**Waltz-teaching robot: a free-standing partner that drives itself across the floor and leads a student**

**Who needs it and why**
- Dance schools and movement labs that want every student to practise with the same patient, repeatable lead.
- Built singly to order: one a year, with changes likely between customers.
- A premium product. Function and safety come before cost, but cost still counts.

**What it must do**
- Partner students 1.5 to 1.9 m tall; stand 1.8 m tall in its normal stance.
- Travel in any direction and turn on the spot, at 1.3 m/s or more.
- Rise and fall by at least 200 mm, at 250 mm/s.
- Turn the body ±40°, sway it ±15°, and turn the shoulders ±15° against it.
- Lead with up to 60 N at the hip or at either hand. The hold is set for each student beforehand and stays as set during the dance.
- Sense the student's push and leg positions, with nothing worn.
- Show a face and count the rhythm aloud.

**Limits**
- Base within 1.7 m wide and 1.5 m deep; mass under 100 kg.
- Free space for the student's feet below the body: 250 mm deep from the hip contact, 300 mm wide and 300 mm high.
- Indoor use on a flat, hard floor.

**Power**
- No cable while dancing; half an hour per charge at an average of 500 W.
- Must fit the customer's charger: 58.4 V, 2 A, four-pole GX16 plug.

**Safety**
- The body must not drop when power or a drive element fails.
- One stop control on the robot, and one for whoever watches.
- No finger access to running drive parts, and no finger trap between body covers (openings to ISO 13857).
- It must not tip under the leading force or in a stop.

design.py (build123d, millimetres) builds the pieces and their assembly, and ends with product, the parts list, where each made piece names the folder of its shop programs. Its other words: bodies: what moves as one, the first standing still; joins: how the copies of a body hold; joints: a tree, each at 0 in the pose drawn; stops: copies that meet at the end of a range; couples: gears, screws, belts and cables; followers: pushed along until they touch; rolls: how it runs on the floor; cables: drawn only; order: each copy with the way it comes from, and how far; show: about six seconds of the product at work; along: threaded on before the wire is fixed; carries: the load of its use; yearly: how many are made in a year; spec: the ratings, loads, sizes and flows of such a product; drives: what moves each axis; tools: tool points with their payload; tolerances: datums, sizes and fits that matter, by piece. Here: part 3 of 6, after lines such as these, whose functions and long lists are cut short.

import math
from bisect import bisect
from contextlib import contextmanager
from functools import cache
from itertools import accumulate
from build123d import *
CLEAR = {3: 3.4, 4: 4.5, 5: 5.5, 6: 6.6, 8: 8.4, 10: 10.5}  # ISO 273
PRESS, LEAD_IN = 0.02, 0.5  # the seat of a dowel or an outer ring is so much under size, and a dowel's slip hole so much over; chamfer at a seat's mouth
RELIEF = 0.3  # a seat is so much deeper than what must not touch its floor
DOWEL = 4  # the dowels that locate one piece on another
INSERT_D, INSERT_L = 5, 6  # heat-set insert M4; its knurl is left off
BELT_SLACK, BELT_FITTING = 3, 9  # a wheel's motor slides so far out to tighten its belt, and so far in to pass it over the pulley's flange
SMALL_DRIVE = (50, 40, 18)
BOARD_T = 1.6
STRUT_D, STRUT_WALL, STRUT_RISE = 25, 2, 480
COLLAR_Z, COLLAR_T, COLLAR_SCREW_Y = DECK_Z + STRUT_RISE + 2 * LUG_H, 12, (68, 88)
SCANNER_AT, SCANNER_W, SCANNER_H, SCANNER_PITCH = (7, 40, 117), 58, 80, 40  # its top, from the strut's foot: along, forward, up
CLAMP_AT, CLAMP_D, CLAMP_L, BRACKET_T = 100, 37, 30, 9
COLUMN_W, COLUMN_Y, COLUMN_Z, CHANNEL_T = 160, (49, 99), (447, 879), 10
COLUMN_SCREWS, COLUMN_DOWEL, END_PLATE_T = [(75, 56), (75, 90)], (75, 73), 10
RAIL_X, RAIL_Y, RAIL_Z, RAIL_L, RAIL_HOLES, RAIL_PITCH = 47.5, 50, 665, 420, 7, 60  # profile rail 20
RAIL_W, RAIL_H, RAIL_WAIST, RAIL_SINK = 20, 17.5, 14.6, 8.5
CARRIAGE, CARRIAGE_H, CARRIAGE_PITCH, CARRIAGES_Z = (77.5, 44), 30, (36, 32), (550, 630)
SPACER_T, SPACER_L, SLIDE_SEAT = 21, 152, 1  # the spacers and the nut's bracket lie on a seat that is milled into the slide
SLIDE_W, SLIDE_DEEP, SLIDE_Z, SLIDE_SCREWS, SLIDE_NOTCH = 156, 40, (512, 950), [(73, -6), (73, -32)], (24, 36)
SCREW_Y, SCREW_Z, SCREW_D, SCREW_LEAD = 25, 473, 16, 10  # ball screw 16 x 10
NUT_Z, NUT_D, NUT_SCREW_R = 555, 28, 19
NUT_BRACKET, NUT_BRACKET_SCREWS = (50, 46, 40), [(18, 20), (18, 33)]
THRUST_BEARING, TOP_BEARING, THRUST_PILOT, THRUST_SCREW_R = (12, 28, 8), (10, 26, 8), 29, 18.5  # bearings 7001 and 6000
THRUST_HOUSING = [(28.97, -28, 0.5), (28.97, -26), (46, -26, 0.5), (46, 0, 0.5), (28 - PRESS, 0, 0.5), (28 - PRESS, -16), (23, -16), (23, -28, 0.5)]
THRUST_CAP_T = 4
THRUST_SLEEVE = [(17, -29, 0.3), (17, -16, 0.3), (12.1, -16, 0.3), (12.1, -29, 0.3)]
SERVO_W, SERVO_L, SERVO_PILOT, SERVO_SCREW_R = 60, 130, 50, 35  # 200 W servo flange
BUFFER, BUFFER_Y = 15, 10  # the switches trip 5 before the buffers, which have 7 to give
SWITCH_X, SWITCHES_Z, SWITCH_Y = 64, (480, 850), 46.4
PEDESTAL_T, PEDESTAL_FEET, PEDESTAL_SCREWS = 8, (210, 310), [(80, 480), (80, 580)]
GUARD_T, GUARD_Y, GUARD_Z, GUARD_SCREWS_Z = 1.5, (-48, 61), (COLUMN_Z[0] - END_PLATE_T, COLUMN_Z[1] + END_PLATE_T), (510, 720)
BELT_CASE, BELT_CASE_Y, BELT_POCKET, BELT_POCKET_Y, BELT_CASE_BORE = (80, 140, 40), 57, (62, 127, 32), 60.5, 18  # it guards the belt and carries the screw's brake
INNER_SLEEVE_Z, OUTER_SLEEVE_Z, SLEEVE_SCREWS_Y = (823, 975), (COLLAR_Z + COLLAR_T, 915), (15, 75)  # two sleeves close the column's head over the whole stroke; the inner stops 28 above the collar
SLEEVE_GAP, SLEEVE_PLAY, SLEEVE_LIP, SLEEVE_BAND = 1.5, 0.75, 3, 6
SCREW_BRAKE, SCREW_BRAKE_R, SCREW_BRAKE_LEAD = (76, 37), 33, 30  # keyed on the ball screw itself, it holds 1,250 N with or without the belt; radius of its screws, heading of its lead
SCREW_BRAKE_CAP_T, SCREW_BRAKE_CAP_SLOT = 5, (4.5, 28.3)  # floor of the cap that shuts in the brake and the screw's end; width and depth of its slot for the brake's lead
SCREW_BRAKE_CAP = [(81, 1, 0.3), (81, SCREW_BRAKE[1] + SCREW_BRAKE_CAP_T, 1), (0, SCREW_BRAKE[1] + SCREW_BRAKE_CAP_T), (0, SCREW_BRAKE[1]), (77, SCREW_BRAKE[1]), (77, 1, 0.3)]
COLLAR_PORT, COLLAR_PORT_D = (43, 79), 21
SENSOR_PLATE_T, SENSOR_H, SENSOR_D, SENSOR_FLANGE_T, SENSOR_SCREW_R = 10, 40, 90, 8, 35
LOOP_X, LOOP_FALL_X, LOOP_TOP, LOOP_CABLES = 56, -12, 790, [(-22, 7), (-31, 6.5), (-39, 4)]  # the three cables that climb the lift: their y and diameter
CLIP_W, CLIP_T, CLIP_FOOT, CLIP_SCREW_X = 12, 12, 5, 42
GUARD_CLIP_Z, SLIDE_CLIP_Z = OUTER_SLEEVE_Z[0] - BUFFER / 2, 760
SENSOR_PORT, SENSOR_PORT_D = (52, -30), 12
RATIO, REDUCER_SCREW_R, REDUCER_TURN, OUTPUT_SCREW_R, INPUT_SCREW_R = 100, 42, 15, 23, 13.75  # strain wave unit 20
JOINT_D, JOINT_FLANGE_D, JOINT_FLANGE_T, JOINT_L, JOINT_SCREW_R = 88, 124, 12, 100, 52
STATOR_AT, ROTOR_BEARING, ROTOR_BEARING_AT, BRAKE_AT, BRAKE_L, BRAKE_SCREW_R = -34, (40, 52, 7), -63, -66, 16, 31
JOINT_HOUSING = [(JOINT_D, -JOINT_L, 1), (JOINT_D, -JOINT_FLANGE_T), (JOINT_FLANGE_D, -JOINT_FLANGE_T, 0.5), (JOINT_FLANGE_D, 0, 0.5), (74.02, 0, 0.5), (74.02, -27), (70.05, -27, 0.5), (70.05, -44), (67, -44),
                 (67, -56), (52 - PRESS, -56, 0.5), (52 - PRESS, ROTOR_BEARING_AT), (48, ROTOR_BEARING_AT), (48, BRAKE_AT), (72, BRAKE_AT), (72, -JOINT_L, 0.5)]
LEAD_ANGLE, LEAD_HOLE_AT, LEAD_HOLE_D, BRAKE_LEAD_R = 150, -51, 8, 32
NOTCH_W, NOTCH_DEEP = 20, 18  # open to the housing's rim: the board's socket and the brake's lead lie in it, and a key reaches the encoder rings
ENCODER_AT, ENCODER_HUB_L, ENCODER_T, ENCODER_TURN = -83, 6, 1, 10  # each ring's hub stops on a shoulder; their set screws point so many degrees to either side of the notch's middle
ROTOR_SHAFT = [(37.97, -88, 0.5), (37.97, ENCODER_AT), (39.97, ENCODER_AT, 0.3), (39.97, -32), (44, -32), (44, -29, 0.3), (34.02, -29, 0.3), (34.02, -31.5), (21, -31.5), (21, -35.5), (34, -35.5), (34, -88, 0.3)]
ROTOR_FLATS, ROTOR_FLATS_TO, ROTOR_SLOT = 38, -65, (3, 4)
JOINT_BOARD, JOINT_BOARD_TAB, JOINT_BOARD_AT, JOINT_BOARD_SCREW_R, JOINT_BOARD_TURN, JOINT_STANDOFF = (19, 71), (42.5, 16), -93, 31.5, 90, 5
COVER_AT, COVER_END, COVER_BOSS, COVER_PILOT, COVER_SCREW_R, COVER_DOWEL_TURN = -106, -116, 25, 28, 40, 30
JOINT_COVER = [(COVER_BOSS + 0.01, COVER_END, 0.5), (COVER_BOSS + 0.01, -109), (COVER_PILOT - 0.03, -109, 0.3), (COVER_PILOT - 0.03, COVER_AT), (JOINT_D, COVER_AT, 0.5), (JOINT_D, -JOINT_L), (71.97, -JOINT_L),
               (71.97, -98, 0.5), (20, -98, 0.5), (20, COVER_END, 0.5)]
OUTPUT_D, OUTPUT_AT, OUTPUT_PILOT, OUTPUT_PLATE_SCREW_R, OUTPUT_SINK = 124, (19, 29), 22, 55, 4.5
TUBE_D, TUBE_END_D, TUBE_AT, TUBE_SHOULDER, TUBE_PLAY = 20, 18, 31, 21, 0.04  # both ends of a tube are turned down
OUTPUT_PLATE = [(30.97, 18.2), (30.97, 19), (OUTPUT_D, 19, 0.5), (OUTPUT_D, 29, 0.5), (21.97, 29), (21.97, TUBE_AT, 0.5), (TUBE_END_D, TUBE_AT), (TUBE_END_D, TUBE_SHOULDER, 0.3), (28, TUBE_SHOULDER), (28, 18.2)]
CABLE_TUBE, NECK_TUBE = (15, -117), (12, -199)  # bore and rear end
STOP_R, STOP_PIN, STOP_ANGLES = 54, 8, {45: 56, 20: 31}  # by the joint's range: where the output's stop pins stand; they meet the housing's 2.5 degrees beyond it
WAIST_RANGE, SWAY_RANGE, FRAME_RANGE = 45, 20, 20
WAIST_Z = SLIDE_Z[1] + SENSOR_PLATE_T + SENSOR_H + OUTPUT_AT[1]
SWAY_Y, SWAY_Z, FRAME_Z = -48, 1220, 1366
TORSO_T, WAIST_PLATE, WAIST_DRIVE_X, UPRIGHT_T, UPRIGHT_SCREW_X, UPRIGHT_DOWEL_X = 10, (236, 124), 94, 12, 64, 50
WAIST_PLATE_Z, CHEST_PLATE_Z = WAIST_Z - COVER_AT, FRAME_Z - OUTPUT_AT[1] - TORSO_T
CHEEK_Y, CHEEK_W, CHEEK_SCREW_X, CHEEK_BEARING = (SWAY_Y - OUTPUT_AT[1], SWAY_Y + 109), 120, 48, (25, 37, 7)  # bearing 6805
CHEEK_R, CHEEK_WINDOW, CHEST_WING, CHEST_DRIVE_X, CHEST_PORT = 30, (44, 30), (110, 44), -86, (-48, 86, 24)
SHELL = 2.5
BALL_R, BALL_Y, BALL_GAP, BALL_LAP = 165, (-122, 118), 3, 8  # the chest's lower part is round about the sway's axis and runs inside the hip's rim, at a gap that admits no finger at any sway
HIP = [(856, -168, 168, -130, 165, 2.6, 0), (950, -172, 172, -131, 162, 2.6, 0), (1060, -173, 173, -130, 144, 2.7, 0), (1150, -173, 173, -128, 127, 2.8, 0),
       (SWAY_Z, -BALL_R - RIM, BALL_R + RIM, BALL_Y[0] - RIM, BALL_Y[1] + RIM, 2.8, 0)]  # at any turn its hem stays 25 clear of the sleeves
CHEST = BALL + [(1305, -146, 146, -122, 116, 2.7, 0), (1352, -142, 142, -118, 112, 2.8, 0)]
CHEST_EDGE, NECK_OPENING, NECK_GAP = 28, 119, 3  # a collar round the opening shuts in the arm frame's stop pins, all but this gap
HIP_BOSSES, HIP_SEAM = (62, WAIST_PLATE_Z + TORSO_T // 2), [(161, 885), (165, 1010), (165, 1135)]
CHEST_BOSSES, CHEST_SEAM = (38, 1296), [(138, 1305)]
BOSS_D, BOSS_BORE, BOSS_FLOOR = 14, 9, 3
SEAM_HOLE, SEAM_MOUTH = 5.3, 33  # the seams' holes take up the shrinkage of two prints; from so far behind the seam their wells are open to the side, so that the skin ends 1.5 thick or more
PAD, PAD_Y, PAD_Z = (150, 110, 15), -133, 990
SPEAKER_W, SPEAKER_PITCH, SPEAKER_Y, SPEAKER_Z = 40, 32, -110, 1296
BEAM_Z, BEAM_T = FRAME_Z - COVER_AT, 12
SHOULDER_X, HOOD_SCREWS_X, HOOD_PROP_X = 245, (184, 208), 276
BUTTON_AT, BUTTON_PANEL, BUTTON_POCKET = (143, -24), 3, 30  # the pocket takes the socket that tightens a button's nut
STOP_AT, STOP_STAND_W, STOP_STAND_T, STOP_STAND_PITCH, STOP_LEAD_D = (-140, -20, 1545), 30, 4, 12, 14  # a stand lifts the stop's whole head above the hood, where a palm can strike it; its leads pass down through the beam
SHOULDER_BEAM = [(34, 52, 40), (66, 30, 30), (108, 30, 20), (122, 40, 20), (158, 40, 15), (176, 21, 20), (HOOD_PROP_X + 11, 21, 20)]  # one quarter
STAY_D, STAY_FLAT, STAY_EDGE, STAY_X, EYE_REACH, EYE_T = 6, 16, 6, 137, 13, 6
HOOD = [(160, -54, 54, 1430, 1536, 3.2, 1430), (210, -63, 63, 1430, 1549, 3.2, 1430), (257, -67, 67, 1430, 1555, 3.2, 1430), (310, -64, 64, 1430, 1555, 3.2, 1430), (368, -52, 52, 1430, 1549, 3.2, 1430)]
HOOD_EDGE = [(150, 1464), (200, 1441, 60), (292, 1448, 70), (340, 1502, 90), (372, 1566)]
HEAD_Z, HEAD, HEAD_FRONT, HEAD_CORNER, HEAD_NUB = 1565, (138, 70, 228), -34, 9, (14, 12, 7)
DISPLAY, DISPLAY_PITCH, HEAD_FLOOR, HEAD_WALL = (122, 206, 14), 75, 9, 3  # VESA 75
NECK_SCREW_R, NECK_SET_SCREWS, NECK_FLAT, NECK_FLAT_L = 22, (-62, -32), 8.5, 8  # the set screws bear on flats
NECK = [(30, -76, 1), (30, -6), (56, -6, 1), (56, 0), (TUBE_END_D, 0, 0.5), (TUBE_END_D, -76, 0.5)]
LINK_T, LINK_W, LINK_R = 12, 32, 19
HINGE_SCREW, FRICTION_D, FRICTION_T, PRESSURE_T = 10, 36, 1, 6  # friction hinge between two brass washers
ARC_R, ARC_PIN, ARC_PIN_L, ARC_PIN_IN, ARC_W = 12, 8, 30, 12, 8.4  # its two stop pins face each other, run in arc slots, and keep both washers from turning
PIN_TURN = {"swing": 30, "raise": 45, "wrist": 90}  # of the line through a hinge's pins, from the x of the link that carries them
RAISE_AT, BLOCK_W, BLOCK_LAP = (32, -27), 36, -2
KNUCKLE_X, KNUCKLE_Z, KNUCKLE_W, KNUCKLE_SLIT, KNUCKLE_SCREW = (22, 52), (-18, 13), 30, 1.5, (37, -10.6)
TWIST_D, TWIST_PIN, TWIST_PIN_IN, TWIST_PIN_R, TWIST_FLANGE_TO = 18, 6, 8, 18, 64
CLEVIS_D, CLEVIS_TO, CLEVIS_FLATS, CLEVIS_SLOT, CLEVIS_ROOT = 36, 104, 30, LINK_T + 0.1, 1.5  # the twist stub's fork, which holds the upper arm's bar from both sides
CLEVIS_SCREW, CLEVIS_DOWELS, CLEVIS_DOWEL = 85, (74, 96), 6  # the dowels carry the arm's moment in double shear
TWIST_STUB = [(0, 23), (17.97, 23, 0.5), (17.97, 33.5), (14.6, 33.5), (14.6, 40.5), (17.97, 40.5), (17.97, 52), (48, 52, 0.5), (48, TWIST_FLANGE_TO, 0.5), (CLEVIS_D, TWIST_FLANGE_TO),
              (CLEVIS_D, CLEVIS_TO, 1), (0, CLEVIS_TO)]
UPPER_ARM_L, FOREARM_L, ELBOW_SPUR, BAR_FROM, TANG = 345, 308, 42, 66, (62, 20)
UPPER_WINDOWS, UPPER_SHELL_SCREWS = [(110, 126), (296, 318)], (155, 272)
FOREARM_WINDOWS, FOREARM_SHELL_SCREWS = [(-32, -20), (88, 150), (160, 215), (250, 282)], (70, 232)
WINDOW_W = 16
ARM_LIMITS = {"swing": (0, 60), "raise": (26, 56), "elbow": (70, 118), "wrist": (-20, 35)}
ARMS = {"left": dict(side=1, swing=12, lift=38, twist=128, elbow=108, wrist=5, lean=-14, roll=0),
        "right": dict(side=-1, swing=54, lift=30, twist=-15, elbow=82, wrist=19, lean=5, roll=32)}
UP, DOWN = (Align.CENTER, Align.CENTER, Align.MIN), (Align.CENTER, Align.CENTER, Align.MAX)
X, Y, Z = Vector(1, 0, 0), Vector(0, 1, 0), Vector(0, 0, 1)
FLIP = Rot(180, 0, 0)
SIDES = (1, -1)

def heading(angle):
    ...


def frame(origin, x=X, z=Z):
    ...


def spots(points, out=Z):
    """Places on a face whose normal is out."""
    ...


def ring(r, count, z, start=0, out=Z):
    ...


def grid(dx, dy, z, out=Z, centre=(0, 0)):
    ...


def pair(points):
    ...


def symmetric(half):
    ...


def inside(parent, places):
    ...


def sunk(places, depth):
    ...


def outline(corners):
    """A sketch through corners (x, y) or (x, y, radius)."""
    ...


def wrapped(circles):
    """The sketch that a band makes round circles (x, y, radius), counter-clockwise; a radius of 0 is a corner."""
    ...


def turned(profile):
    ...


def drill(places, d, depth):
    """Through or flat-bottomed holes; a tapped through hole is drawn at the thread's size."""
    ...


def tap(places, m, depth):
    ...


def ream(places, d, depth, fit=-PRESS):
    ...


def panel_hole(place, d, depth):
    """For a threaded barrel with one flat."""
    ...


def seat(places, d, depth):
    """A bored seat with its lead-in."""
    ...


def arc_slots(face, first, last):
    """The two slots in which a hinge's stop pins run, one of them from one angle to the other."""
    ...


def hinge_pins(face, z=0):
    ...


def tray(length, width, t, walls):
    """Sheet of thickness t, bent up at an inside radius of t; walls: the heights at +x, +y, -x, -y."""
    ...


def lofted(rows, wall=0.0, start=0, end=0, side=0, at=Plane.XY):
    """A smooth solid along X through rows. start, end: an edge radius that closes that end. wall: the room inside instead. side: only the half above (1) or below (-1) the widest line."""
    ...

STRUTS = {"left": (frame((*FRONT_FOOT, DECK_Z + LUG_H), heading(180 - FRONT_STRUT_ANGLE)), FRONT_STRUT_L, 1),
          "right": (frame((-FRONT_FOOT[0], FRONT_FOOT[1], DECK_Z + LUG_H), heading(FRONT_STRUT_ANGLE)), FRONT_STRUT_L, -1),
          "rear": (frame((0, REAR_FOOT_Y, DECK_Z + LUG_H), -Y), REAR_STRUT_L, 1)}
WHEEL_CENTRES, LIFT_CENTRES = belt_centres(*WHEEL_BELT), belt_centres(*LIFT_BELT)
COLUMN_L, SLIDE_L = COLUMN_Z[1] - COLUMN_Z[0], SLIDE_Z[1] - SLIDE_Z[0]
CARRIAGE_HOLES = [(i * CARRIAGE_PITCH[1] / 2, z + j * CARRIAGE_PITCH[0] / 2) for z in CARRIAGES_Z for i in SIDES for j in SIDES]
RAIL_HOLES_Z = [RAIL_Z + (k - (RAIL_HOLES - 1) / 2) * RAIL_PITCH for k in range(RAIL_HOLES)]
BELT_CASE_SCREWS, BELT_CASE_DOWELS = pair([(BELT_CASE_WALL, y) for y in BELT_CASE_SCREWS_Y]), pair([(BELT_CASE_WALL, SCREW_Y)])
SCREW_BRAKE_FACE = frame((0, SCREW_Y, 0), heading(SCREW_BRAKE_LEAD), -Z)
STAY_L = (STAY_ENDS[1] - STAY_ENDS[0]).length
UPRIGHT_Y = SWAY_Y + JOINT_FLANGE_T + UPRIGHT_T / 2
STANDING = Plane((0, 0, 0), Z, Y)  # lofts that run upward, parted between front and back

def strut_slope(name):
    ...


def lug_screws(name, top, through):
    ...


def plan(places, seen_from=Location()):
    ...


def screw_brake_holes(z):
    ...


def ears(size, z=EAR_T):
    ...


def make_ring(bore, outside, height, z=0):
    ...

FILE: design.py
COLLAR_TONGUE = [(COLUMN_W / 2 - CHANNEL_T, y) for y in (COLUMN_Y[0] + CHANNEL_T + 1, COLUMN_Y[1] + 0.5)]  # milled to the measured width of the column's channel


@cache
def make_collar():
    tongue, back = COLLAR_TONGUE[1]
    with BuildPart() as collar:
        with BuildSketch():
            add(outline(symmetric(COLLAR_TONGUE + [(130, back, 6), (130, 122, 10), (30, 182, 20)])))
            with Locations(*pair([(tongue + 4, back)])):  # run-out of the cutter
                Circle(5, mode=Mode.SUBTRACT)
            with Locations((0, 124)):
                RectangleRounded(110, 20, 8, mode=Mode.SUBTRACT)
            with Locations(COLLAR_PORT):  # for the upper limit switch's cable
                Circle(COLLAR_PORT_D / 2, mode=Mode.SUBTRACT)
        extrude(amount=COLLAR_T)
        drill([Pos(*p, COLLAR_T) for name in STRUTS for p in plan(lug_screws(name, True, 0))], CLEAR[6], COLLAR_T)
        for s in SIDES:
            tap(spots([(s * tongue, y, COLLAR_T / 2) for y in COLLAR_SCREW_Y], X * s), 6, 12)
    return collar.part


CLAMP = Rot(0, 90 - strut_slope("left"), 0) * Pos(0, 0, CLAMP_AT)  # on the strut, x below it
CLAMP_SCREW = CLAMP * frame((STRUT_D / 2 + 6, 8, 0), X, Y)
CLAMP_NUT = CLAMP_SCREW * Pos(0, 0, -12.8) * FLIP  # the floor of its hexagon pocket


@cache
def make_left_scanner_bracket():
    x, y, z = SCANNER_AT
    near, centre = x + SCANNER_W / 2 + 1, CLAMP.position
    with BuildPart() as bracket:
        with BuildSketch(Plane.XY.offset(z)):
            add(outline([(x - SCANNER_W / 2, y - 10, 5), (near - 4, -7, 3), (near + 15, -7, 3), (near + 15, 8, 3), (near, y + 10, 5), (x - SCANNER_W / 2, y + 10, 5)]))
        extrude(amount=BRACKET_T)
        with BuildSketch(Plane.XZ):
            add(outline([(near, z), (centre.X - 18, centre.Z + 4), (centre.X - 4, centre.Z + 16), (near + 13, z)]))
        extrude(amount=6, both=True)
        with Locations(CLAMP):
            Cylinder(CLAMP_D / 2, CLAMP_L)
            with Locations((STRUT_D / 2 + 6, 0, 0)):
                Box(14, 16, 16)
            Cylinder(STRUT_D / 2, 2 * CLAMP_L, mode=Mode.SUBTRACT)
            Box(CLAMP_D, 2, CLAMP_L, align=(Align.MIN, Align.CENTER, Align.CENTER), mode=Mode.SUBTRACT)
        drill([CLAMP_SCREW], CLEAR[4], 16)
        drill([CLAMP_SCREW * Pos(0, 0, 8)], BOSS_BORE, 8)
        with BuildSketch(Plane(CLAMP_NUT)):
            RegularPolygon(7.3 / 2, 6, major_radius=False)
        extrude(amount=12, mode=Mode.SUBTRACT)
        drill(grid(SCANNER_PITCH, 0, z + BRACKET_T, centre=(x, y)), CLEAR[4], BRACKET_T)
    return bracket.part


@cache
def make_right_scanner_bracket():
    with BuildPart() as bracket:
        add(mirror(make_left_scanner_bracket(), about=Plane.XZ, mode=Mode.PRIVATE))
    return bracket.part


# ---------------------------------------------------------------- Made pieces: lift
def channel(width, back, tips):
    inner, floor = width / 2 - CHANNEL_T, back + math.copysign(CHANNEL_T, tips - back)
    return symmetric([(width / 2, back), (width / 2, tips), (inner, tips), (inner, floor)])


def column_sides(points, out=0):
    return [p for s in SIDES for p in spots([(s * (COLUMN_W / 2 + out), y, z) for y, z in points], X * s)]


COLLAR_SCREWS = [(y, COLLAR_Z + COLLAR_T / 2) for y in COLLAR_SCREW_Y]
GUARD_SCREWS = [(RAIL_Y + 4.5, z) for z in GUARD_SCREWS_Z]


@cache
def make_column():
    low, land = Pos(0, 0, -COLUMN_Z[0]), RAIL_X - RAIL_W / 2
    with BuildPart() as column:
        with BuildSketch():
            add(outline(channel(COLUMN_W, *COLUMN_Y)))
            with Locations(*pair([(land + COLUMN_W / 2, RAIL_Y)])):  # the rails lie against the land between their seats
                Rectangle(COLUMN_W, 2, align=(Align.CENTER, Align.MAX), mode=Mode.SUBTRACT)
        extrude(amount=COLUMN_L)
        drill(inside(low, spots(pair([(RAIL_X, RAIL_Y, z) for z in RAIL_HOLES_Z]), -Y)), 5, CHANNEL_T)
        drill(inside(low, spots([(SWITCH_X, RAIL_Y, z) for z in SWITCHES_Z], -Y)), 5.2, CHANNEL_T)
        drill(inside(low, column_sides(PEDESTAL_SCREWS)), 6, CHANNEL_T)
        drill(inside(low, column_sides(COLLAR_SCREWS)), CLEAR[6], CHANNEL_T)
        tap(inside(low, column_sides(GUARD_SCREWS)), 4, 8)
        tap(spots(pair([(*p, 0) for p in COLUMN_SCREWS]), -Z) + spots(pair([(*p, COLUMN_L) for p in COLUMN_SCREWS])), 5, 12)
        ream(spots(pair([(*COLUMN_DOWEL, 0)]), -Z) + spots(pair([(*COLUMN_DOWEL, COLUMN_L)])), DOWEL, 7, PRESS)
    return column.part


SERVO_Y = SCREW_Y + LIFT_CENTRES
THRUST = Pos(0, SCREW_Y)


def column_holes():
    drill([Pos(*p, END_PLATE_T) for p in pair(COLUMN_SCREWS)], CLEAR[5], END_PLATE_T)
    drill([Pos(*p, END_PLATE_T) for p in pair([COLUMN_DOWEL])], DOWEL - PRESS, END_PLATE_T)


@cache
def make_foot_plate():
    t = END_PLATE_T
    with BuildPart() as plate:
        with BuildSketch():
            add(outline(symmetric([(COLUMN_W / 2, GUARD_Y[0] + GUARD_T + 0.5, 3), (COLUMN_W / 2, COLUMN_Y[1], 6), (40, 130, 10)])))  # it closes the guard from below
            with Locations((-LOOP_X, GUARD_Y[0])):  # the cables are laid in from the front
                SlotCenterToCenter(2 * (LOOP_CABLES[0][0] - GUARD_Y[0]), 9, rotation=90, mode=Mode.SUBTRACT)
            with Locations((0, SERVO_Y)):  # the servo slides to tighten the belt
                SlotCenterToCenter(BELT_SLACK, SERVO_PILOT + 0.4, rotation=90, mode=Mode.SUBTRACT)
                with PolarLocations(SERVO_SCREW_R, 4, 45, rotate=False):
                    SlotCenterToCenter(BELT_SLACK, CLEAR[5], rotation=90, mode=Mode.SUBTRACT)
        extrude(amount=t)
        seat([THRUST * Pos(0, 0, t)], THRUST_PILOT, t)
        drill(inside(THRUST, ring(THRUST_SCREW_R, 4, t, 45)) + [Pos(*p, t) for p in pair([(RAIL_X, BUFFER_Y)]) + BELT_CASE_SCREWS], 4, t)
        drill([Pos(*p, t) for p in BELT_CASE_DOWELS], DOWEL - PRESS, t)
        column_holes()
    return plate.part


@cache
def make_top_plate():
    t = END_PLATE_T
    with BuildPart() as plate:
        with BuildSketch():
            add(outline(symmetric([(COLUMN_W / 2, 2, 3), (COLUMN_W / 2, COLUMN_Y[1], 3)])))
        extrude(amount=t)
        seat([THRUST * Pos(0, 0, t)], TOP_BEARING[1], t)
        drill([Pos(*p, t) for p in pair([(RAIL_X, BUFFER_Y)])], 4, t)
        column_holes()
    return plate.part


@cache
def make_thrust_housing():
    with BuildPart() as housing:
        add(turned(THRUST_HOUSING))
        drill(ring(THRUST_SCREW_R, 4, 0, 45), CLEAR[4], SCREW_Z - COLUMN_Z[0])
    return housing.part


@cache
def make_thrust_cap():
    with BuildPart() as cap:
        add(make_ring(23, THRUST_HOUSING[2][0], THRUST_CAP_T))
        drill(ring(THRUST_SCREW_R, 4, THRUST_CAP_T, 45), CLEAR[4], THRUST_CAP_T)
    return cap.part


@cache
def make_thrust_sleeve():
    return turned(THRUST_SLEEVE)


@cache
def make_nut_bracket():
    with BuildPart() as bracket:
        with Locations((0, -SLIDE_SEAT)):
            Box(*NUT_BRACKET, align=(Align.CENTER, Align.MIN, Align.MIN))
        seat([THRUST * FLIP], NUT_D + 0.03, NUT_BRACKET[2])
        tap(inside(THRUST, ring(NUT_SCREW_R, 4, 0, 45, -Z)), 5, 11.5)
        tap(spots(pair([(x, -SLIDE_SEAT, z) for x, z in NUT_BRACKET_SCREWS]), -Y), 5, 12)
    return bracket.part


SPACER_Z = SLIDE_Z[0] + SPACER_L / 2


@cache
def make_carriage_spacer():
    with BuildPart() as spacer:
        Box(CARRIAGE[1], SPACER_L, SPACER_T, align=UP)
        drill([Pos(x, z - SPACER_Z, SPACER_T) for x, z in CARRIAGE_HOLES], CLEAR[5], SPACER_T)
    return spacer.part


SLIDE_FIXINGS = (spots(pair([(RAIL_X + x, -CHANNEL_T, z) for x, z in CARRIAGE_HOLES]), -Y), spots(pair([(x, -CHANNEL_T, NUT_Z + z) for x, z in NUT_BRACKET_SCREWS]), -Y))

@cache
def make_slide():
    with BuildPart() as slide:
        with BuildSketch():
            add(outline(channel(SLIDE_W, 0, -SLIDE_DEEP)))
        extrude(amount=SLIDE_L)
        Box(SLIDE_W, 2 * SLIDE_SEAT, SPACER_L + 1, align=UP, mode=Mode.SUBTRACT)
        with BuildSketch(Plane.XZ):  # way of the cables to the sensor's bore
            with Locations((0, SLIDE_L)):
                SlotOverall(2 * SLIDE_NOTCH[1], SLIDE_NOTCH[0], rotation=90)
        extrude(amount=CHANNEL_T, mode=Mode.SUBTRACT)
        drill(inside(Pos(0, 0, -SLIDE_Z[0]), sum(SLIDE_FIXINGS, [])), CLEAR[5], CHANNEL_T)
        drill(spots([(CLIP_SCREW_X, -CHANNEL_T, SLIDE_CLIP_Z - SLIDE_Z[0])], -Y), 4, CHANNEL_T)
        tap(spots(pair([(*p, SLIDE_L) for p in SLIDE_SCREWS])), 5, 12)
    return slide.part


GUARD = frame((0, GUARD_Y[0], sum(GUARD_Z) / 2), X, Y)
GUARD_RESTS = spots(pair([(-CLIP_SCREW_X, GUARD_Y[0], GUARD_CLIP_Z)]), -Y)  # two buffers on which the outer sleeve lands; the stud of one holds the cable clip


@cache
def make_lift_guard():
    depth = GUARD_Y[1] - GUARD_Y[0]
    with BuildPart() as guard:
        add(tray(COLUMN_W + 2 * GUARD_T, GUARD_Z[1] - GUARD_Z[0], GUARD_T, (depth, 0, depth, 0)))
        drill(inside(GUARD.inverse(), column_sides(GUARD_SCREWS, GUARD_T) + GUARD_RESTS), CLEAR[4], GUARD_T)
    return guard.part


def cable_clip(face):
    """Stands on the face at that y; the cables of the lift's loop snap into it. x runs outward, y away from the face."""
    heights = [(abs(y - face), d) for y, d in LOOP_CABLES]
    with BuildPart() as clip:
        with BuildSketch():
            edge, top = LOOP_X - CLIP_W / 2, max(h + d / 2 for h, d in heights) + 2
            add(outline([(CLIP_SCREW_X - 6, 0), (edge + CLIP_W, 0), (edge + CLIP_W, top, 2), (edge, top, 2), (edge, CLIP_FOOT, 2), (CLIP_SCREW_X - 6, CLIP_FOOT, 2)]))
            for h, d in heights:
                with Locations((LOOP_X, h)):
                    Circle(d / 2, mode=Mode.SUBTRACT)
                    Rectangle(CLIP_W, 0.8 * d, align=(Align.MIN, Align.CENTER), mode=Mode.SUBTRACT)
        extrude(amount=CLIP_T / 2, both=True)
        drill(spots([(CLIP_SCREW_X, CLIP_FOOT, 0)], Y), CLEAR[4], CLIP_FOOT)
    return clip.part


@cache
def make_guard_clip():
    return cable_clip(GUARD_Y[0] + GUARD_T)


@cache
def make_slide_clip():
    return cable_clip(-CHANNEL_T)


def belt_pocket(less=0):
    with BuildSketch() as pocket:
        with Locations((0, BELT_POCKET_Y)):
            RectangleRounded(BELT_POCKET[0] - 2 * less, BELT_POCKET[1] - 2 * less, 8)
    return pocket.sketch


@cache
def make_belt_case():
    height = BELT_CASE[2]
    with BuildPart() as piece:
        with Locations((0, BELT_CASE_Y)):
            Box(*BELT_CASE, align=UP)
        extrude(Pos(0, 0, height) * belt_pocket(), amount=-BELT_POCKET[2], mode=Mode.SUBTRACT)
        drill([SCREW_BRAKE_FACE], BELT_CASE_BORE, height)
        drill(inside(SCREW_BRAKE_FACE, screw_brake_holes(0)), 4, height - BELT_POCKET[2])
        drill([Pos(*p, height) for p in BELT_CASE_SCREWS], CLEAR[4], height)
        ream([Pos(*p, height) for p in BELT_CASE_DOWELS], DOWEL, 7, PRESS)
    return piece.part


@cache
def make_lift_brake_cap():
    """Clamped under the brake by the brake's own screws."""
    width, deep = SCREW_BRAKE_CAP_SLOT
    with BuildPart() as cap:
        add(turned(SCREW_BRAKE_CAP))
        drill(screw_brake_holes(SCREW_BRAKE[1] + SCREW_BRAKE_CAP_T), CLEAR[4], SCREW_BRAKE_CAP_T)
        with Locations((SCREW_BRAKE_R, 0, 0)):  # it slips over the brake's lead
            Box(SCREW_BRAKE[0] / 2, width, deep, align=(Align.MIN, Align.CENTER, Align.MIN), mode=Mode.SUBTRACT)
    return cap.part


def round_column(out):
    """The outline of column and guard together, grown by out."""
    front, back = GUARD_Y[0] - out, COLUMN_Y[1] + out
    return outline(symmetric([(COLUMN_W / 2 + GUARD_T + out, y, max(out + SHELL, 4)) for y in (front, back)]))


def sleeve_wall(inner, outer, low, high):
    with BuildSketch(Plane.XY.offset(low)) as wall:
        add(round_column(outer))
        add(round_column(inner), mode=Mode.SUBTRACT)
    extrude(wall.sketch, amount=high - low)


SLEEVE_SKIN = SLEEVE_GAP + SHELL  # the inner sleeve's outside, and the plate's edge within its band
PLATE_EDGE = SLEEVE_SKIN - SLEEVE_BAND - 0.2
SLEEVE_PICK_UP = OUTER_SLEEVE_Z[1] - INNER_SLEEVE_Z[0] - 2 * SLEEVE_LIP  # from this lift on, the inner sleeve carries the outer by its lip


def sleeve_screws(out):
    return column_sides([(y, SLIDE_Z[1] + SENSOR_PLATE_T / 2) for y in SLEEVE_SCREWS_Y], GUARD_T + out)


@cache
def make_inner_sleeve():
    low, high = INNER_SLEEVE_Z
    with BuildPart() as sleeve:
        sleeve_wall(SLEEVE_GAP, SLEEVE_SKIN, low, high)
        sleeve_wall(SLEEVE_GAP, SLEEVE_SKIN + SLEEVE_LIP, low, low + SLEEVE_LIP)
        sleeve_wall(SLEEVE_SKIN - SLEEVE_BAND, SLEEVE_SKIN, SLIDE_Z[1], SLIDE_Z[1] + SENSOR_PLATE_T)
        drill(sleeve_screws(SLEEVE_SKIN), CLEAR[4], SLEEVE_BAND)
        drill(sleeve_screws(SLEEVE_SKIN), 8.2, SHELL)
    return sleeve.part


@cache
def make_outer_sleeve():
    (low, high), bore = OUTER_SLEEVE_Z, SLEEVE_SKIN + SLEEVE_LIP + SLEEVE_PLAY
    with BuildPart() as sleeve:
        sleeve_wall(bore, bore + SHELL, low, high)
        sleeve_wall(bore - SLEEVE_LIP, bore + SHELL, high - SLEEVE_LIP, high)
    return sleeve.part


@cache
def make_sensor_plate():
    t = SENSOR_PLATE_T
    with BuildPart() as plate:
        with BuildSketch():
            add(round_column(PLATE_EDGE))
            Circle(OUTPUT_PILOT / 2, mode=Mode.SUBTRACT)
        extrude(amount=t)
        drill(ring(SENSOR_SCREW_R, 4, t, 45), CLEAR[6], t)
        drill(ring(SENSOR_SCREW_R, 2, t), DOWEL - PRESS, t)
        drill([Pos(*SENSOR_PORT, t)], SENSOR_PORT_D, t)
        drill([Pos(*p, t) for p in pair(SLIDE_SCREWS)], CLEAR[5], t)
        tap(inside(Pos(0, 0, -SLIDE_Z[1]), sleeve_screws(PLATE_EDGE)), 4, 8)
    return plate.part


# ---------------------------------------------------------------- Made pieces: joint module
def cover_dowel(z):
    """It clocks the cover, and the plate that is screwed on behind it."""
    return ring(COVER_SCREW_R, 1, z, COVER_DOWEL_TURN, -Z)[0]


@cache
def make_joint_housing():
    with BuildPart() as housing:
        add(turned(JOINT_HOUSING))
        tap(ring(REDUCER_SCREW_R, 12, 0, REDUCER_TURN), 3, 7)
        drill(ring(JOINT_SCREW_R, 4, 0, 45), 6, JOINT_FLANGE_T)
        drill([Pos(STOP_R, 0, 0)], STOP_PIN - PRESS, JOINT_FLANGE_T)
        tap([p for s in SIDES for p in spots([(0, s * JOINT_FLANGE_D / 2, -JOINT_FLANGE_T / 2)], Y * s)], 5, 9)
        drill(ring(BRAKE_SCREW_R, 3, BRAKE_AT, out=-Z), 3, 10)
        tap(ring(COVER_SCREW_R, 6, -JOINT_L, out=-Z), 4, 12)
        ream([cover_dowel(-JOINT_L)], DOWEL, 6)
        drill([frame(heading(LEAD_ANGLE) * (JOINT_D / 2) + Z * LEAD_HOLE_AT, Z, heading(LEAD_ANGLE))], LEAD_HOLE_D, 12)
        with Locations(Rot(0, 0, LEAD_ANGLE) * Pos(JOINT_D / 2, 0, -JOINT_L)):
            Box(JOINT_D / 2, NOTCH_W, NOTCH_DEEP, align=UP, mode=Mode.SUBTRACT)
    return housing.part


@cache
def make_rotor_shaft():
    with BuildPart() as shaft:
        add(turned(ROTOR_SHAFT))
        with Locations(*pair([(ROTOR_FLATS / 2 + 5, 0, ROTOR_FLATS_TO)])):  # flats that drive the brake disc
            Box(10, 30, 30, align=DOWN, mode=Mode.SUBTRACT)
        with Locations(Rot(0, 0, LEAD_ANGLE - ENCODER_TURN) * Pos(ROTOR_FLATS / 2, 0, ROTOR_SHAFT[0][1])):  # a key reaches the output ring's set screw here
            Box(10, *ROTOR_SLOT, align=UP, mode=Mode.SUBTRACT)
        drill(ring(INPUT_SCREW_R, 6, -31.5, REDUCER_TURN), CLEAR[3], 4)
    return shaft.part


@cache
def make_joint_cover():
    with BuildPart() as cover:
        add(turned(JOINT_COVER))
        drill(ring(COVER_SCREW_R, 6, COVER_AT, out=-Z), CLEAR[4], 6)
        drill([cover_dowel(COVER_AT)], DOWEL + PRESS, 6)
        drill(ring(JOINT_BOARD_SCREW_R, 3, COVER_AT, JOINT_BOARD_TURN, -Z), 3, 8)
    return cover.part


def stop_pins(limit, z):
    return [Pos(heading(s * STOP_ANGLES[limit]) * STOP_R + Z * z) for s in SIDES]


@cache
def make_output_plate():
    t = OUTPUT_AT[1] - OUTPUT_AT[0]
    with BuildPart() as plate:
        add(turned(OUTPUT_PLATE))
        drill(ring(OUTPUT_SCREW_R, 8, OUTPUT_AT[1], REDUCER_TURN), CLEAR[4], t)
        drill(ring(OUTPUT_SCREW_R, 8, OUTPUT_AT[1], REDUCER_TURN), 8, OUTPUT_SINK)
        drill(ring(OUTPUT_PLATE_SCREW_R, 4, OUTPUT_AT[1], 45), 6, t)
        drill([p for limit in STOP_ANGLES for p in stop_pins(limit, OUTPUT_AT[1])], STOP_PIN - PRESS, t)
    return plate.part


def tube_profile(bore, end):
    d = TUBE_END_D - TUBE_PLAY
    return [(d, end, 0.5), (d, ENCODER_AT), (TUBE_D, ENCODER_AT), (TUBE_D, TUBE_SHOULDER), (d, TUBE_SHOULDER), (d, TUBE_AT, 0.5), (bore, TUBE_AT), (bore, end)]


@cache
def make_cable_tube():
    return turned(tube_profile(*CABLE_TUBE))


NECK_FLATS_AT = [FRAME_Z - HEAD_Z - z for z in NECK_SET_SCREWS]


@cache
def make_neck_tube():
    with BuildPart() as tube:
        add(turned(tube_profile(*NECK_TUBE)))
        with Locations(*[(-NECK_FLAT, 0, z) for z in NECK_FLATS_AT]):
            Box(TUBE_D, TUBE_D, NECK_FLAT_L, align=(Align.MAX, Align.CENTER, Align.CENTER), mode=Mode.SUBTRACT)
    return tube.part


@cache
def make_joint_board():
    with BuildPart() as board:
        with BuildSketch() as face:
            Circle(JOINT_BOARD[1] / 2)
            with Locations(Rot(0, 0, LEAD_ANGLE)):  # the tab that carries its socket
                Rectangle(*JOINT_BOARD_TAB, align=(Align.MIN, Align.CENTER))
            fillet([v for v in face.vertices() if Vector(v).dot(heading(LEAD_ANGLE)) > JOINT_BOARD_SCREW_R], 1)
            Circle(JOINT_BOARD[0] / 2, mode=Mode.SUBTRACT)
        extrude(amount=BOARD_T)
        drill(ring(JOINT_BOARD_SCREW_R, 3, BOARD_T, JOINT_BOARD_TURN), 3.2, BOARD_T)
    return board.part


# ---------------------------------------------------------------- Made pieces: torso
WAIST, SWAY, ARM_FRAME = frame((0, 0, WAIST_Z), -Y, -Z), frame((0, SWAY_Y, SWAY_Z), X, -Y), frame((0, 0, FRAME_Z), -Y, -Z)
WAIST_DRIVES = [frame((x, 0, 0), Y) for x in (-WAIST_DRIVE_X, WAIST_DRIVE_X)]
CHEST_DRIVE = frame((CHEST_DRIVE_X, 0, 0), Y, -Z)
UPRIGHT_FEET = grid(2 * UPRIGHT_SCREW_X, 2 * UPRIGHT_Y, 0, -Z)
UPRIGHT_DOWELS = grid(2 * UPRIGHT_DOWEL_X, 0, 0, -Z, (0, UPRIGHT_Y))  # of the front upright; the rear one takes its place from the joint's housing
CHEEK_TOP, CHEEK_BOSS = CHEST_PLATE_Z - SWAY_Z, CHEST_BOSSES[1] - SWAY_Z
CHEEK_SCREWS = spots(pair([(CHEEK_SCREW_X, y, TORSO_T) for y in (CHEEK_Y[0] - TORSO_T / 2, CHEEK_Y[1] + TORSO_T / 2)]))


def hip_bosses(side):
    return spots(pair([(HIP_BOSSES[0], side * WAIST_PLATE[1] / 2, HIP_BOSSES[1])]), Y * side)


def chest_bosses(side):
    return spots(pair([(CHEST_BOSSES[0], CHEEK_Y[side > 0] + side * TORSO_T, CHEST_BOSSES[1])]), Y * side)


def on_joint_cover(t):
    """The pilot, screw holes and dowel hole of a plate that lies on an upright joint's cover."""
    seat([FLIP], COVER_PILOT, t)
    drill(ring(COVER_SCREW_R, 6, t, 90), CLEAR[4], t)
    drill([Pos(*plan([WAIST * cover_dowel(0)])[0], t)], DOWEL + PRESS, t)


@cache
def make_waist_plate():
    with BuildPart() as plate:
        with BuildSketch():
            RectangleRounded(*WAIST_PLATE, 24)
        extrude(amount=TORSO_T)
        on_joint_cover(TORSO_T)
        drill(UPRIGHT_FEET, CLEAR[6], TORSO_T)
        drill(UPRIGHT_DOWELS, DOWEL - PRESS, TORSO_T)
        drill([p * q for p in WAIST_DRIVES for q in ears(SMALL_DRIVE, TORSO_T)], 4, TORSO_T)
        tap(inside(Pos(0, 0, -WAIST_PLATE_Z), hip_bosses(1) + hip_bosses(-1)), 4, 9)
    return plate.part


UPRIGHT_FOOT = (UPRIGHT_SCREW_X + 9, WAIST_PLATE_Z + TORSO_T - SWAY_Z)


def upright_plate():
    half, foot = UPRIGHT_FOOT
    with BuildPart() as plate:
        with BuildSketch():
            add(wrapped([(-half, foot, 0), (half, foot, 0), (0, 0, OUTPUT_D / 2)]))
        extrude(amount=UPRIGHT_T / 2, both=True)
        seat([Pos(0, 0, UPRIGHT_T / 2)], JOINT_D + 0.04, UPRIGHT_T)
        drill(ring(JOINT_SCREW_R, 4, UPRIGHT_T / 2, 45), CLEAR[6], UPRIGHT_T)
        tap(spots(pair([(UPRIGHT_SCREW_X, foot, 0)]), -Y), 6, 12)
        ream(spots(pair([(UPRIGHT_DOWEL_X, foot, 0)]), -Y), DOWEL, 7, PRESS)
    return plate.part


@cache
def make_upright():
    with BuildPart() as plate:
        add(upright_plate())
        with BuildSketch():  # the motor's lead passes here as the housing goes in
            with PolarLocations(JOINT_D / 2, 1, LEAD_ANGLE):
                SlotCenterToCenter(LEAD_HOLE_D, LEAD_HOLE_D)
        extrude(amount=UPRIGHT_T, both=True, mode=Mode.SUBTRACT)
    return plate.part


def cheek(r):
    with BuildPart() as plate:
        with BuildSketch():
            add(wrapped([(0, 0, r), (CHEEK_W / 2, CHEEK_TOP, 0), (-CHEEK_W / 2, CHEEK_TOP, 0)]))
            with Locations((0, CHEEK_BOSS)):
                RectangleRounded(*CHEEK_WINDOW, 8, mode=Mode.SUBTRACT)
        extrude(amount=TORSO_T)
        drill([Pos(*p, TORSO_T) for p in pair([(CHEST_BOSSES[0], CHEEK_BOSS)])], 4, TORSO_T)
        tap(spots(pair([(CHEEK_SCREW_X, CHEEK_TOP, TORSO_T / 2)]), Y), 6, 12)
    return plate.part


@cache
def make_front_cheek():
    with BuildPart() as plate:
        add(cheek(OUTPUT_D / 2))
        seat([FLIP], OUTPUT_PILOT, TORSO_T)
        drill(ring(OUTPUT_PLATE_SCREW_R, 4, TORSO_T, 45), CLEAR[6], TORSO_T)
    return plate.part


@cache
def make_rear_cheek():
    with BuildPart() as plate:
        add(cheek(CHEEK_R))
        drill([Pos(0, 0, TORSO_T)], CHEEK_BEARING[1] - 4, TORSO_T)
        seat([Pos(0, 0, TORSO_T)], CHEEK_BEARING[1], CHEEK_BEARING[2] + RELIEF)  # H7: the bearing floats, and the reducer's own bearing places the chest
    return plate.part


@cache
def make_chest_plate():
    half, front, rear = CHEEK_W / 2, CHEEK_Y[0] - TORSO_T - 3, CHEEK_Y[1] + TORSO_T + 3
    with BuildPart() as plate:
        with BuildSketch():
            add(outline([(half, front, 4), (half + 4, 0, 200), (half, rear, 4), (-half, rear, 4), (-CHEST_WING[0], CHEST_WING[1], 12), (-CHEST_WING[0], -CHEST_WING[1], 12), (-half, front, 4)]))
        extrude(amount=TORSO_T)
        seat([Pos(0, 0, TORSO_T)], OUTPUT_PILOT, TORSO_T)
        drill(ring(OUTPUT_PLATE_SCREW_R, 4, TORSO_T, 45) + CHEEK_SCREWS, CLEAR[6], TORSO_T)
        drill(inside(CHEST_DRIVE, ears(SMALL_DRIVE, 0)), 4, TORSO_T)
    return plate.part


def seam(points):
    return spots(pair([(x, 0, z) for x, z in points]), Y)


def pillars(places, d=BOSS_D, length=120):
    return [p * Solid.make_cylinder(d / 2, length) for p in places]


def screw_wells(places, hole=CLEAR[4]):
    """For a screw that pulls a boss down on the face at each place."""
    drill(sunk(places, -BOSS_FLOOR), hole, BOSS_FLOOR)
    drill(sunk(places, -BOSS_FLOOR - 120), BOSS_BORE, 120)


def seam_wells(points):
    screw_wells(seam(points), SEAM_HOLE)
    with BuildSketch(*[Plane((s * x, SEAM_MOUTH, z), Y, X * s) for x, z in points for s in SIDES]) as mouths:
        SlotOverall(120, BOSS_BORE, align=(Align.MIN, Align.CENTER))
    extrude(mouths.sketch, amount=BOSS_D, mode=Mode.SUBTRACT)


def insert_holes(places, d=INSERT_D, depth=INSERT_L + 4):
    drill(places, d, depth)


def cover_half(rows, side, bosses, seams, end=0, outside=(), inside_too=()):
    """The front (-1) or rear (1) half of a torso cover, in the robot's frame."""
    joins = [p * (Location() if side > 0 else FLIP) for p in seam(seams)]
    room = lofted(rows, SHELL, end=end, side=side, at=STANDING).cut(*pillars(bosses), *pillars(sunk(joins, 2), length=15), *inside_too)
    with BuildPart() as half:
        add(lofted(rows, end=end, side=side, at=STANDING))
        for solid in outside:
            add(solid)
        add(room, mode=Mode.SUBTRACT)
        screw_wells(bosses)
        seam_wells(seams) if side > 0 else insert_holes(seam(seams))
    return half.part


PAD_FACE = Plane((0, PAD_Y, PAD_Z), X, -Y)


@cache
def make_hip_pad():
    with BuildPart() as pad:
        with BuildSketch():
            RectangleRounded(*PAD[:2], 30)
        extrude(amount=PAD[2])
    return pad.part


@cache
def make_front_hip_cover():
    return cover_half(HIP, -1, hip_bosses(-1), HIP_SEAM, outside=[PAD_FACE.offset(-PAD[2]) * make_hip_pad()])


@cache
def make_rear_hip_cover():
    return cover_half(HIP, 1, hip_bosses(1), HIP_SEAM)


def chest_cover(side, inside_too=()):
    apex, tip = SWAY_Z - BALL_LAP, heading(-SWAY_RANGE) * (2 * BALL_R)
    with BuildPart() as half:
        add(cover_half(CHEST, side, chest_bosses(side), CHEST_SEAM, CHEST_EDGE, inside_too=inside_too))
        with BuildSketch(Plane.XZ):  # the hem falls toward the sides, so that it stays below the hip's rim at full sway
            add(outline([(-tip.X, apex + tip.Y), (tip.X, apex + tip.Y), (0, apex, 60)]))
        extrude(amount=150, both=True, mode=Mode.SUBTRACT)
        with BuildSketch(Plane.XY.offset(CHEST[-1][0] - 1)):
            Circle(JOINT_FLANGE_D / 2)
            Rectangle(2 * JOINT_FLANGE_D, JOINT_FLANGE_D, align=(Align.CENTER, Align.MIN if side > 0 else Align.MAX), mode=Mode.INTERSECT)
        extrude(amount=FRAME_Z - NECK_GAP - CHEST[-1][0] + 1)
        drill([Pos(0, 0, FRAME_Z)], NECK_OPENING, 20)
    return half.part


SPEAKER = frame((0, SPEAKER_Y, SPEAKER_Z), X, -Y)
SPEAKER_POSTS = inside(SPEAKER, grid(SPEAKER_PITCH, SPEAKER_PITCH, 0))


@cache
def make_front_chest_cover():
    with BuildPart() as half:
        add(chest_cover(-1, pillars(SPEAKER_POSTS, 8)))
        insert_holes([p * FLIP for p in SPEAKER_POSTS], 4, 6)
        drill(inside(SPEAKER, [Pos(0, 0, 20)] + ring(7, 6, 20) + ring(14, 12, 20)), 4.5, 15)  # grille
    return half.part


@cache
def make_rear_chest_cover():
    with BuildPart() as half:
        add(chest_cover(1))
        drill([Pos(*CHEST_PORT[:2], CHEST[-1][0] + 1)], CHEST_PORT[2], 12)
    return half.part


# ---------------------------------------------------------------- Made pieces: shoulders and head
def azimuth(side, swing):
    return -swing if side > 0 else 180 + swing


BUTTON = frame((*BUTTON_AT, BEAM_T), -Y)
STOP_BUTTON, STOP_STAND = frame(STOP_AT, -Y), frame((STOP_AT[0], 0, STOP_AT[2]), Y, -Z)
STAND_REACH = SHOULDER_BEAM[3][1]  # the stand's legs lie against the beam's front and rear edges


def button_pocket():
    """Open to the beam's front edge."""
    with BuildSketch() as pocket:
        with Locations((BUTTON_AT[0], BUTTON_AT[1] - BUTTON_POCKET / 2)):
            SlotCenterToCenter(BUTTON_POCKET, BUTTON_POCKET, rotation=90)
    return pocket.sketch


def stand_screws(out=0):
    """On the beam's front and rear edges, or so far out from them."""
    return [p for s in SIDES for p in spots([(STOP_AT[0] + i * STOP_STAND_PITCH / 2, s * (STAND_REACH + out), BEAM_T / 2) for i in SIDES], Y * s)]


@cache
def make_stop_stand():
    t, height, seen = STOP_STAND_T, STOP_AT[2] - BEAM_Z, STOP_STAND.inverse()
    with BuildPart() as stand:
        add(tray(2 * (STAND_REACH + t), STOP_STAND_W, t, (height, 0, height, 0)))
        panel_hole(seen * STOP_BUTTON, 16, t)
        drill(inside(seen * Pos(0, 0, BEAM_Z), stand_screws(t)), CLEAR[4], t)
    return stand.part


@cache
def make_shoulder_beam():
    with BuildPart() as beam:
        with BuildSketch():
            add(outline(symmetric([(x, -y, r) for x, y, r in SHOULDER_BEAM] + SHOULDER_BEAM[::-1])))
        extrude(amount=BEAM_T)
        on_joint_cover(BEAM_T)
        drill([Pos(*p, BEAM_T) for p in pair([(x, 0) for x in HOOD_SCREWS_X])], CLEAR[4], BEAM_T)
        drill([Pos(*p, BEAM_T) for p in pair([(HOOD_PROP_X, 0)])], 4, BEAM_T)
        panel_hole(BUTTON, 16, BEAM_T)
        extrude(button_pocket(), amount=BEAM_T - BUTTON_PANEL, mode=Mode.SUBTRACT)
        drill([Pos(*STOP_AT[:2], BEAM_T)], STOP_LEAD_D, BEAM_T)
        tap(stand_screws(), 4, 10)
        drill([Pos(*p, BEAM_T) for p in pair([(STAY_X, 0)])], 5, BEAM_T)
        drill([Pos(*p, BEAM_T) for p in pair([(SHOULDER_X, 0)])], CLEAR[HINGE_SCREW], BEAM_T)
        for side in SIDES:
            arc_slots(Pos(side * SHOULDER_X, 0, BEAM_T), *sorted(azimuth(side, a) + PIN_TURN["swing"] for a in ARM_LIMITS["swing"]))
    return beam.part


@cache
def make_stay():
    run, flat = 1.2 * STAY_D, (0.4 * STAY_D, 1.96 * STAY_D)
    with BuildPart() as stay:
        with Locations((0, 0, STAY_FLAT - STAY_EDGE + run)):
            Cylinder(STAY_D / 2, STAY_L - 2 * (STAY_FLAT - STAY_EDGE + run), align=UP)
        for end in (Location(), Pos(0, 0, STAY_L) * FLIP):  # ends hammered flat
            with Locations(end * Pos(0, 0, -STAY_EDGE)):
                Box(*flat, STAY_FLAT, align=UP)
            with BuildSketch(Plane(end).offset(STAY_FLAT - STAY_EDGE)):
                Rectangle(*flat)
            with BuildSketch(Plane(end).offset(STAY_FLAT - STAY_EDGE + run)):
                Circle(STAY_D / 2)
            loft()
        drill(spots([(STAY_D, 0, 0), (STAY_D, 0, STAY_L)], X), 5.2, 2 * STAY_D)
    return stay.part


*HOOD_SEATS, HOOD_PROP = spots([(x, 0, BEAM_Z + BEAM_T) for x in (*HOOD_SCREWS_X, HOOD_PROP_X)])


@cache
def make_shoulder_hood():
    ribs = [p * Solid.make_box(3, 160, 80, Plane((-1.5, -80, 10))) for p in HOOD_SEATS + [HOOD_PROP]]  # they carry the student's hand
    ribs.append(HOOD_PROP * Solid.make_box(120, 3, 60, Plane((0, -1.5, 40))))
    room = lofted(HOOD, SHELL, start=6, side=1).cut(*pillars(HOOD_SEATS + [HOOD_PROP]), *ribs)
    with BuildPart() as hood:
        add(lofted(HOOD, start=6, side=1))
        add(room, mode=Mode.SUBTRACT)
        with BuildSketch(Plane.XZ):
            add(outline(HOOD_EDGE + [(380, 1566), (380, 1400), (150, 1400)]))
        extrude(amount=80, both=True, mode=Mode.SUBTRACT)
        with Locations((HOOD[0][0], 0, BEAM_Z + BEAM_T + 0.5)):  # the beam passes here
            Box(14, 81, 60, align=DOWN, mode=Mode.SUBTRACT)
        insert_holes([p * FLIP for p in HOOD_SEATS])
        screw_wells([HOOD_PROP])
        drill([Pos(SHOULDER_X, 0, 1570)], 11, 30)  # a key reaches the swing's screw
    return hood.part


DISPLAY_FACE = frame((0, HEAD_FRONT, HEAD_FLOOR + DISPLAY[1] / 2), X, -Y)
DISPLAY_POSTS = inside(DISPLAY_FACE, grid(DISPLAY_PITCH, DISPLAY_PITCH, -DISPLAY[2], -Z))


@cache
def make_head_case():
    width, depth, height = HEAD
    with BuildPart() as head:
        with BuildSketch(Plane.XZ.offset(-HEAD_FRONT)):
            add(outline(symmetric([(width / 2, 0, 12), (width / 2, height - HEAD_CORNER), (width / 2 - HEAD_CORNER, height)])))
        extrude(amount=-depth)
        chamfer(head.faces().sort_by(Axis.Y)[-1].edges(), 3)
        with Locations((0, HEAD_FRONT + HEAD_NUB[1], height)):
            Box(*HEAD_NUB, align=UP)
        with BuildSketch(Plane(DISPLAY_FACE)):
            RectangleRounded(DISPLAY[0] + 0.6, DISPLAY[1] + 0.6, 6.3)
        extrude(amount=-DISPLAY[2], mode=Mode.SUBTRACT)
        with BuildSketch(Plane(DISPLAY_FACE).offset(-DISPLAY[2])):
            with Locations((0, 2)):
                RectangleRounded(width - 2 * HEAD_WALL, DISPLAY[1] + 4, 14)
            with GridLocations(DISPLAY_PITCH, DISPLAY_PITCH, 2, 2):
                Circle(BOSS_D / 2, mode=Mode.SUBTRACT)
        extrude(amount=DISPLAY[2] + HEAD_WALL - depth, mode=Mode.SUBTRACT)
        with BuildSketch(Plane(DISPLAY_FACE).offset(-depth)):  # vents
            with GridLocations(1, 9, 1, 7):
                SlotOverall(48, 4)
        extrude(amount=HEAD_WALL, mode=Mode.SUBTRACT)
        screw_wells(DISPLAY_POSTS)
        insert_holes(ring(NECK_SCREW_R, 4, 0, 45, -Z), depth=HEAD_FLOOR)
        drill([Pos(0, 0, HEAD_FLOOR)], NECK_TUBE[0] + 1, HEAD_FLOOR)  # the floor round it stands on the neck tube's end
    return head.part


@cache
def make_neck():
    with BuildPart() as neck:
        add(turned(NECK))
        drill(ring(NECK_SCREW_R, 4, 0, 45), CLEAR[4], 6)
        drill(spots([(0, NECK[0][0] / 2, z) for z in NECK_SET_SCREWS], Y), 4, 9)
    return neck.part


# ---------------------------------------------------------------- Made pieces: arms
def hinge_washer(t, play):
    with BuildPart() as washer:
        add(make_ring(CLEAR[HINGE_SCREW], FRICTION_D, t))
        drill(hinge_pins(Location(), t), ARC_PIN + play, t)
    return washer.part


@cache
def make_friction_washer():
    return hinge_washer(FRICTION_T, 0.3)


@cache
def make_pressure_washer():
    return hinge_washer(PRESSURE_T, 0.1)


# The faces that carry a hinge's thread and stop pins: z toward the other link, x toward a pin.
SWING_FACE, RAISE_FACE = Rot(0, 0, PIN_TURN["swing"]), frame((RAISE_AT[0], BLOCK_LAP, RAISE_AT[1]), X, -Y) * Rot(0, 0, PIN_TURN["raise"])
ELBOW_FACE, WRIST_FACE = frame((0, 0, -LINK_T / 2), X, -Z), frame((FOREARM_L, 0, -LINK_T / 2), heading(PIN_TURN["wrist"]), -Z)


@cache
def make_shoulder_block():
    with BuildPart() as block:
        with BuildSketch(Plane.XZ):
            add(wrapped([(-LINK_R, 0, 0), (8 - LINK_R, -18, 8), (*RAISE_AT, LINK_R), (LINK_R, 0, 0)]))
        extrude(amount=BLOCK_W / 2, both=True)
        drill([RAISE_FACE * Pos(0, 0, BLOCK_W)], 2 * LINK_R + 6, BLOCK_W)  # room for the knuckle
        tap([SWING_FACE], HINGE_SCREW, 21)
        drill([RAISE_FACE], HINGE_SCREW, BLOCK_W)
        ream(hinge_pins(SWING_FACE) + hinge_pins(RAISE_FACE), ARC_PIN, ARC_PIN_IN)
    return block.part


KNUCKLE_LAP = BLOCK_LAP - FRICTION_T
KNUCKLE_CLAMP = frame((KNUCKLE_SCREW[0], KNUCKLE_W / 2, KNUCKLE_SCREW[1]), X, Y)


@cache
def make_knuckle():
    (x0, x1), (z0, z1) = KNUCKLE_X, KNUCKLE_Z
    with BuildPart() as knuckle:
        with BuildSketch(Plane.XZ) as side:
            Circle(LINK_R)
            add(outline([(0, z0), (x1, z0, 2), (x1, z1), (0, z1)]))
            fillet([v for v in side.vertices() if 1 < v.X < LINK_R - 1], 12)
        extrude(amount=KNUCKLE_W / 2, both=True)
        with Locations((x0, KNUCKLE_LAP, 0)):
            Box(60, KNUCKLE_W, 60, align=(Align.MAX, Align.MIN, Align.CENTER), mode=Mode.SUBTRACT)
        seat(spots([(x1, 0, 0)], X), TWIST_D, x1 - x0)
        with Locations((x0, 0, 0)):  # the slit that the clamp screw draws shut
            Box(x1, KNUCKLE_SLIT, 30, align=(Align.MIN, Align.CENTER, Align.MAX), mode=Mode.SUBTRACT)
        drill([KNUCKLE_CLAMP], 6, KNUCKLE_W)
        drill([KNUCKLE_CLAMP], CLEAR[6], KNUCKLE_W / 2)
        drill(spots([(0, KNUCKLE_LAP, 0)], Y), CLEAR[HINGE_SCREW], LINK_T)
        arc_slots(frame((0, -KNUCKLE_W / 2, 0), X, -Y), *(PIN_TURN["raise"] + a for a in ARM_LIMITS["raise"]))
    return knuckle.part


def twist_pin(twist):
    return frame(heading(90 - twist) * TWIST_PIN_R + Z * KNUCKLE_X[1], X, -Z)


def on_clevis(places):
    return spots([(0, CLEVIS_FLATS / 2, z) for z in places], Y)

@cache
def make_twist_stub():
    with BuildPart() as stub:
        add(turned(TWIST_STUB))
        with BuildSketch(Plane.YZ):  # slot for the bar, and a flat on each cheek
            with Locations(*[(k * (CLEVIS_FLATS + CLEVIS_SLOT) / 2, CLEVIS_TO) for k in (-1, 0, 1)]):
                RectangleRounded(CLEVIS_SLOT, 2 * (CLEVIS_TO - TWIST_FLANGE_TO), CLEVIS_ROOT)
        extrude(amount=CLEVIS_D, both=True, mode=Mode.SUBTRACT)
        drill(on_clevis([CLEVIS_SCREW]), 6, CLEVIS_FLATS)
        drill(on_clevis([CLEVIS_SCREW]), CLEAR[6], CLEVIS_FLATS / 2)
        drill(on_clevis(CLEVIS_DOWELS), CLEVIS_DOWEL - PRESS, CLEVIS_FLATS)
        ream([twist_pin(arm["twist"]) for arm in ARMS.values()], TWIST_PIN, TWIST_PIN_IN)
    return stub.part


def link_bar(start, end, width, eyes, windows):
    with BuildPart() as bar:
        with BuildSketch() as side:
            with Locations(((start + end) / 2, 0)):
                RectangleRounded(end - start, width, 2)
            with Locations(*[(x, 0) for x in eyes]):
                Circle(LINK_R)
            fillet([v for v in side.vertices() if abs(abs(v.Y) - width / 2) < 0.01 and any(abs(math.hypot(v.X - x, v.Y) - LINK_R) < 0.01 for x in eyes)], 8)
            for a, b in windows:
                with Locations(((a + b) / 2, 0)):
                    RectangleRounded(b - a, WINDOW_W, 4, mode=Mode.SUBTRACT)
        extrude(amount=LINK_T / 2, both=True)
    return bar.part


def on_bar(places):
    return [Pos(x, 0, LINK_T / 2) for x in places]


@cache
def make_upper_arm_bar():
    with BuildPart() as bar:
        add(link_bar(BAR_FROM, UPPER_ARM_L, LINK_W, [UPPER_ARM_L], UPPER_WINDOWS))
        drill(on_bar([CLEVIS_SCREW]), CLEAR[6], LINK_T)
        drill(on_bar(CLEVIS_DOWELS), CLEVIS_DOWEL - PRESS, LINK_T)
        drill(on_bar(UPPER_SHELL_SCREWS), 4, LINK_T)
        drill(on_bar([UPPER_ARM_L]), CLEAR[HINGE_SCREW], LINK_T)
        arc_slots(Pos(UPPER_ARM_L, 0, LINK_T / 2), *ARM_LIMITS["elbow"])
    return bar.part


@cache
def make_forearm_bar():
    with BuildPart() as bar:
        add(link_bar(-ELBOW_SPUR, FOREARM_L, LINK_W, [0, FOREARM_L], FOREARM_WINDOWS))
        drill(on_bar(FOREARM_SHELL_SCREWS), 4, LINK_T)
        drill([ELBOW_FACE, WRIST_FACE], HINGE_SCREW, LINK_T)
        drill(hinge_pins(ELBOW_FACE) + hinge_pins(WRIST_FACE), ARC_PIN - PRESS, LINK_T)
    return bar.part


@cache
def make_wrist_link():
    with BuildPart() as link:
        add(link_bar(0, *TANG, [0], []))
        drill(on_bar([0]), CLEAR[HINGE_SCREW], LINK_T)
        arc_slots(Pos(0, 0, LINK_T / 2), *sorted(PIN_TURN["wrist"] - a for a in ARM_LIMITS["wrist"]))
    return link.part
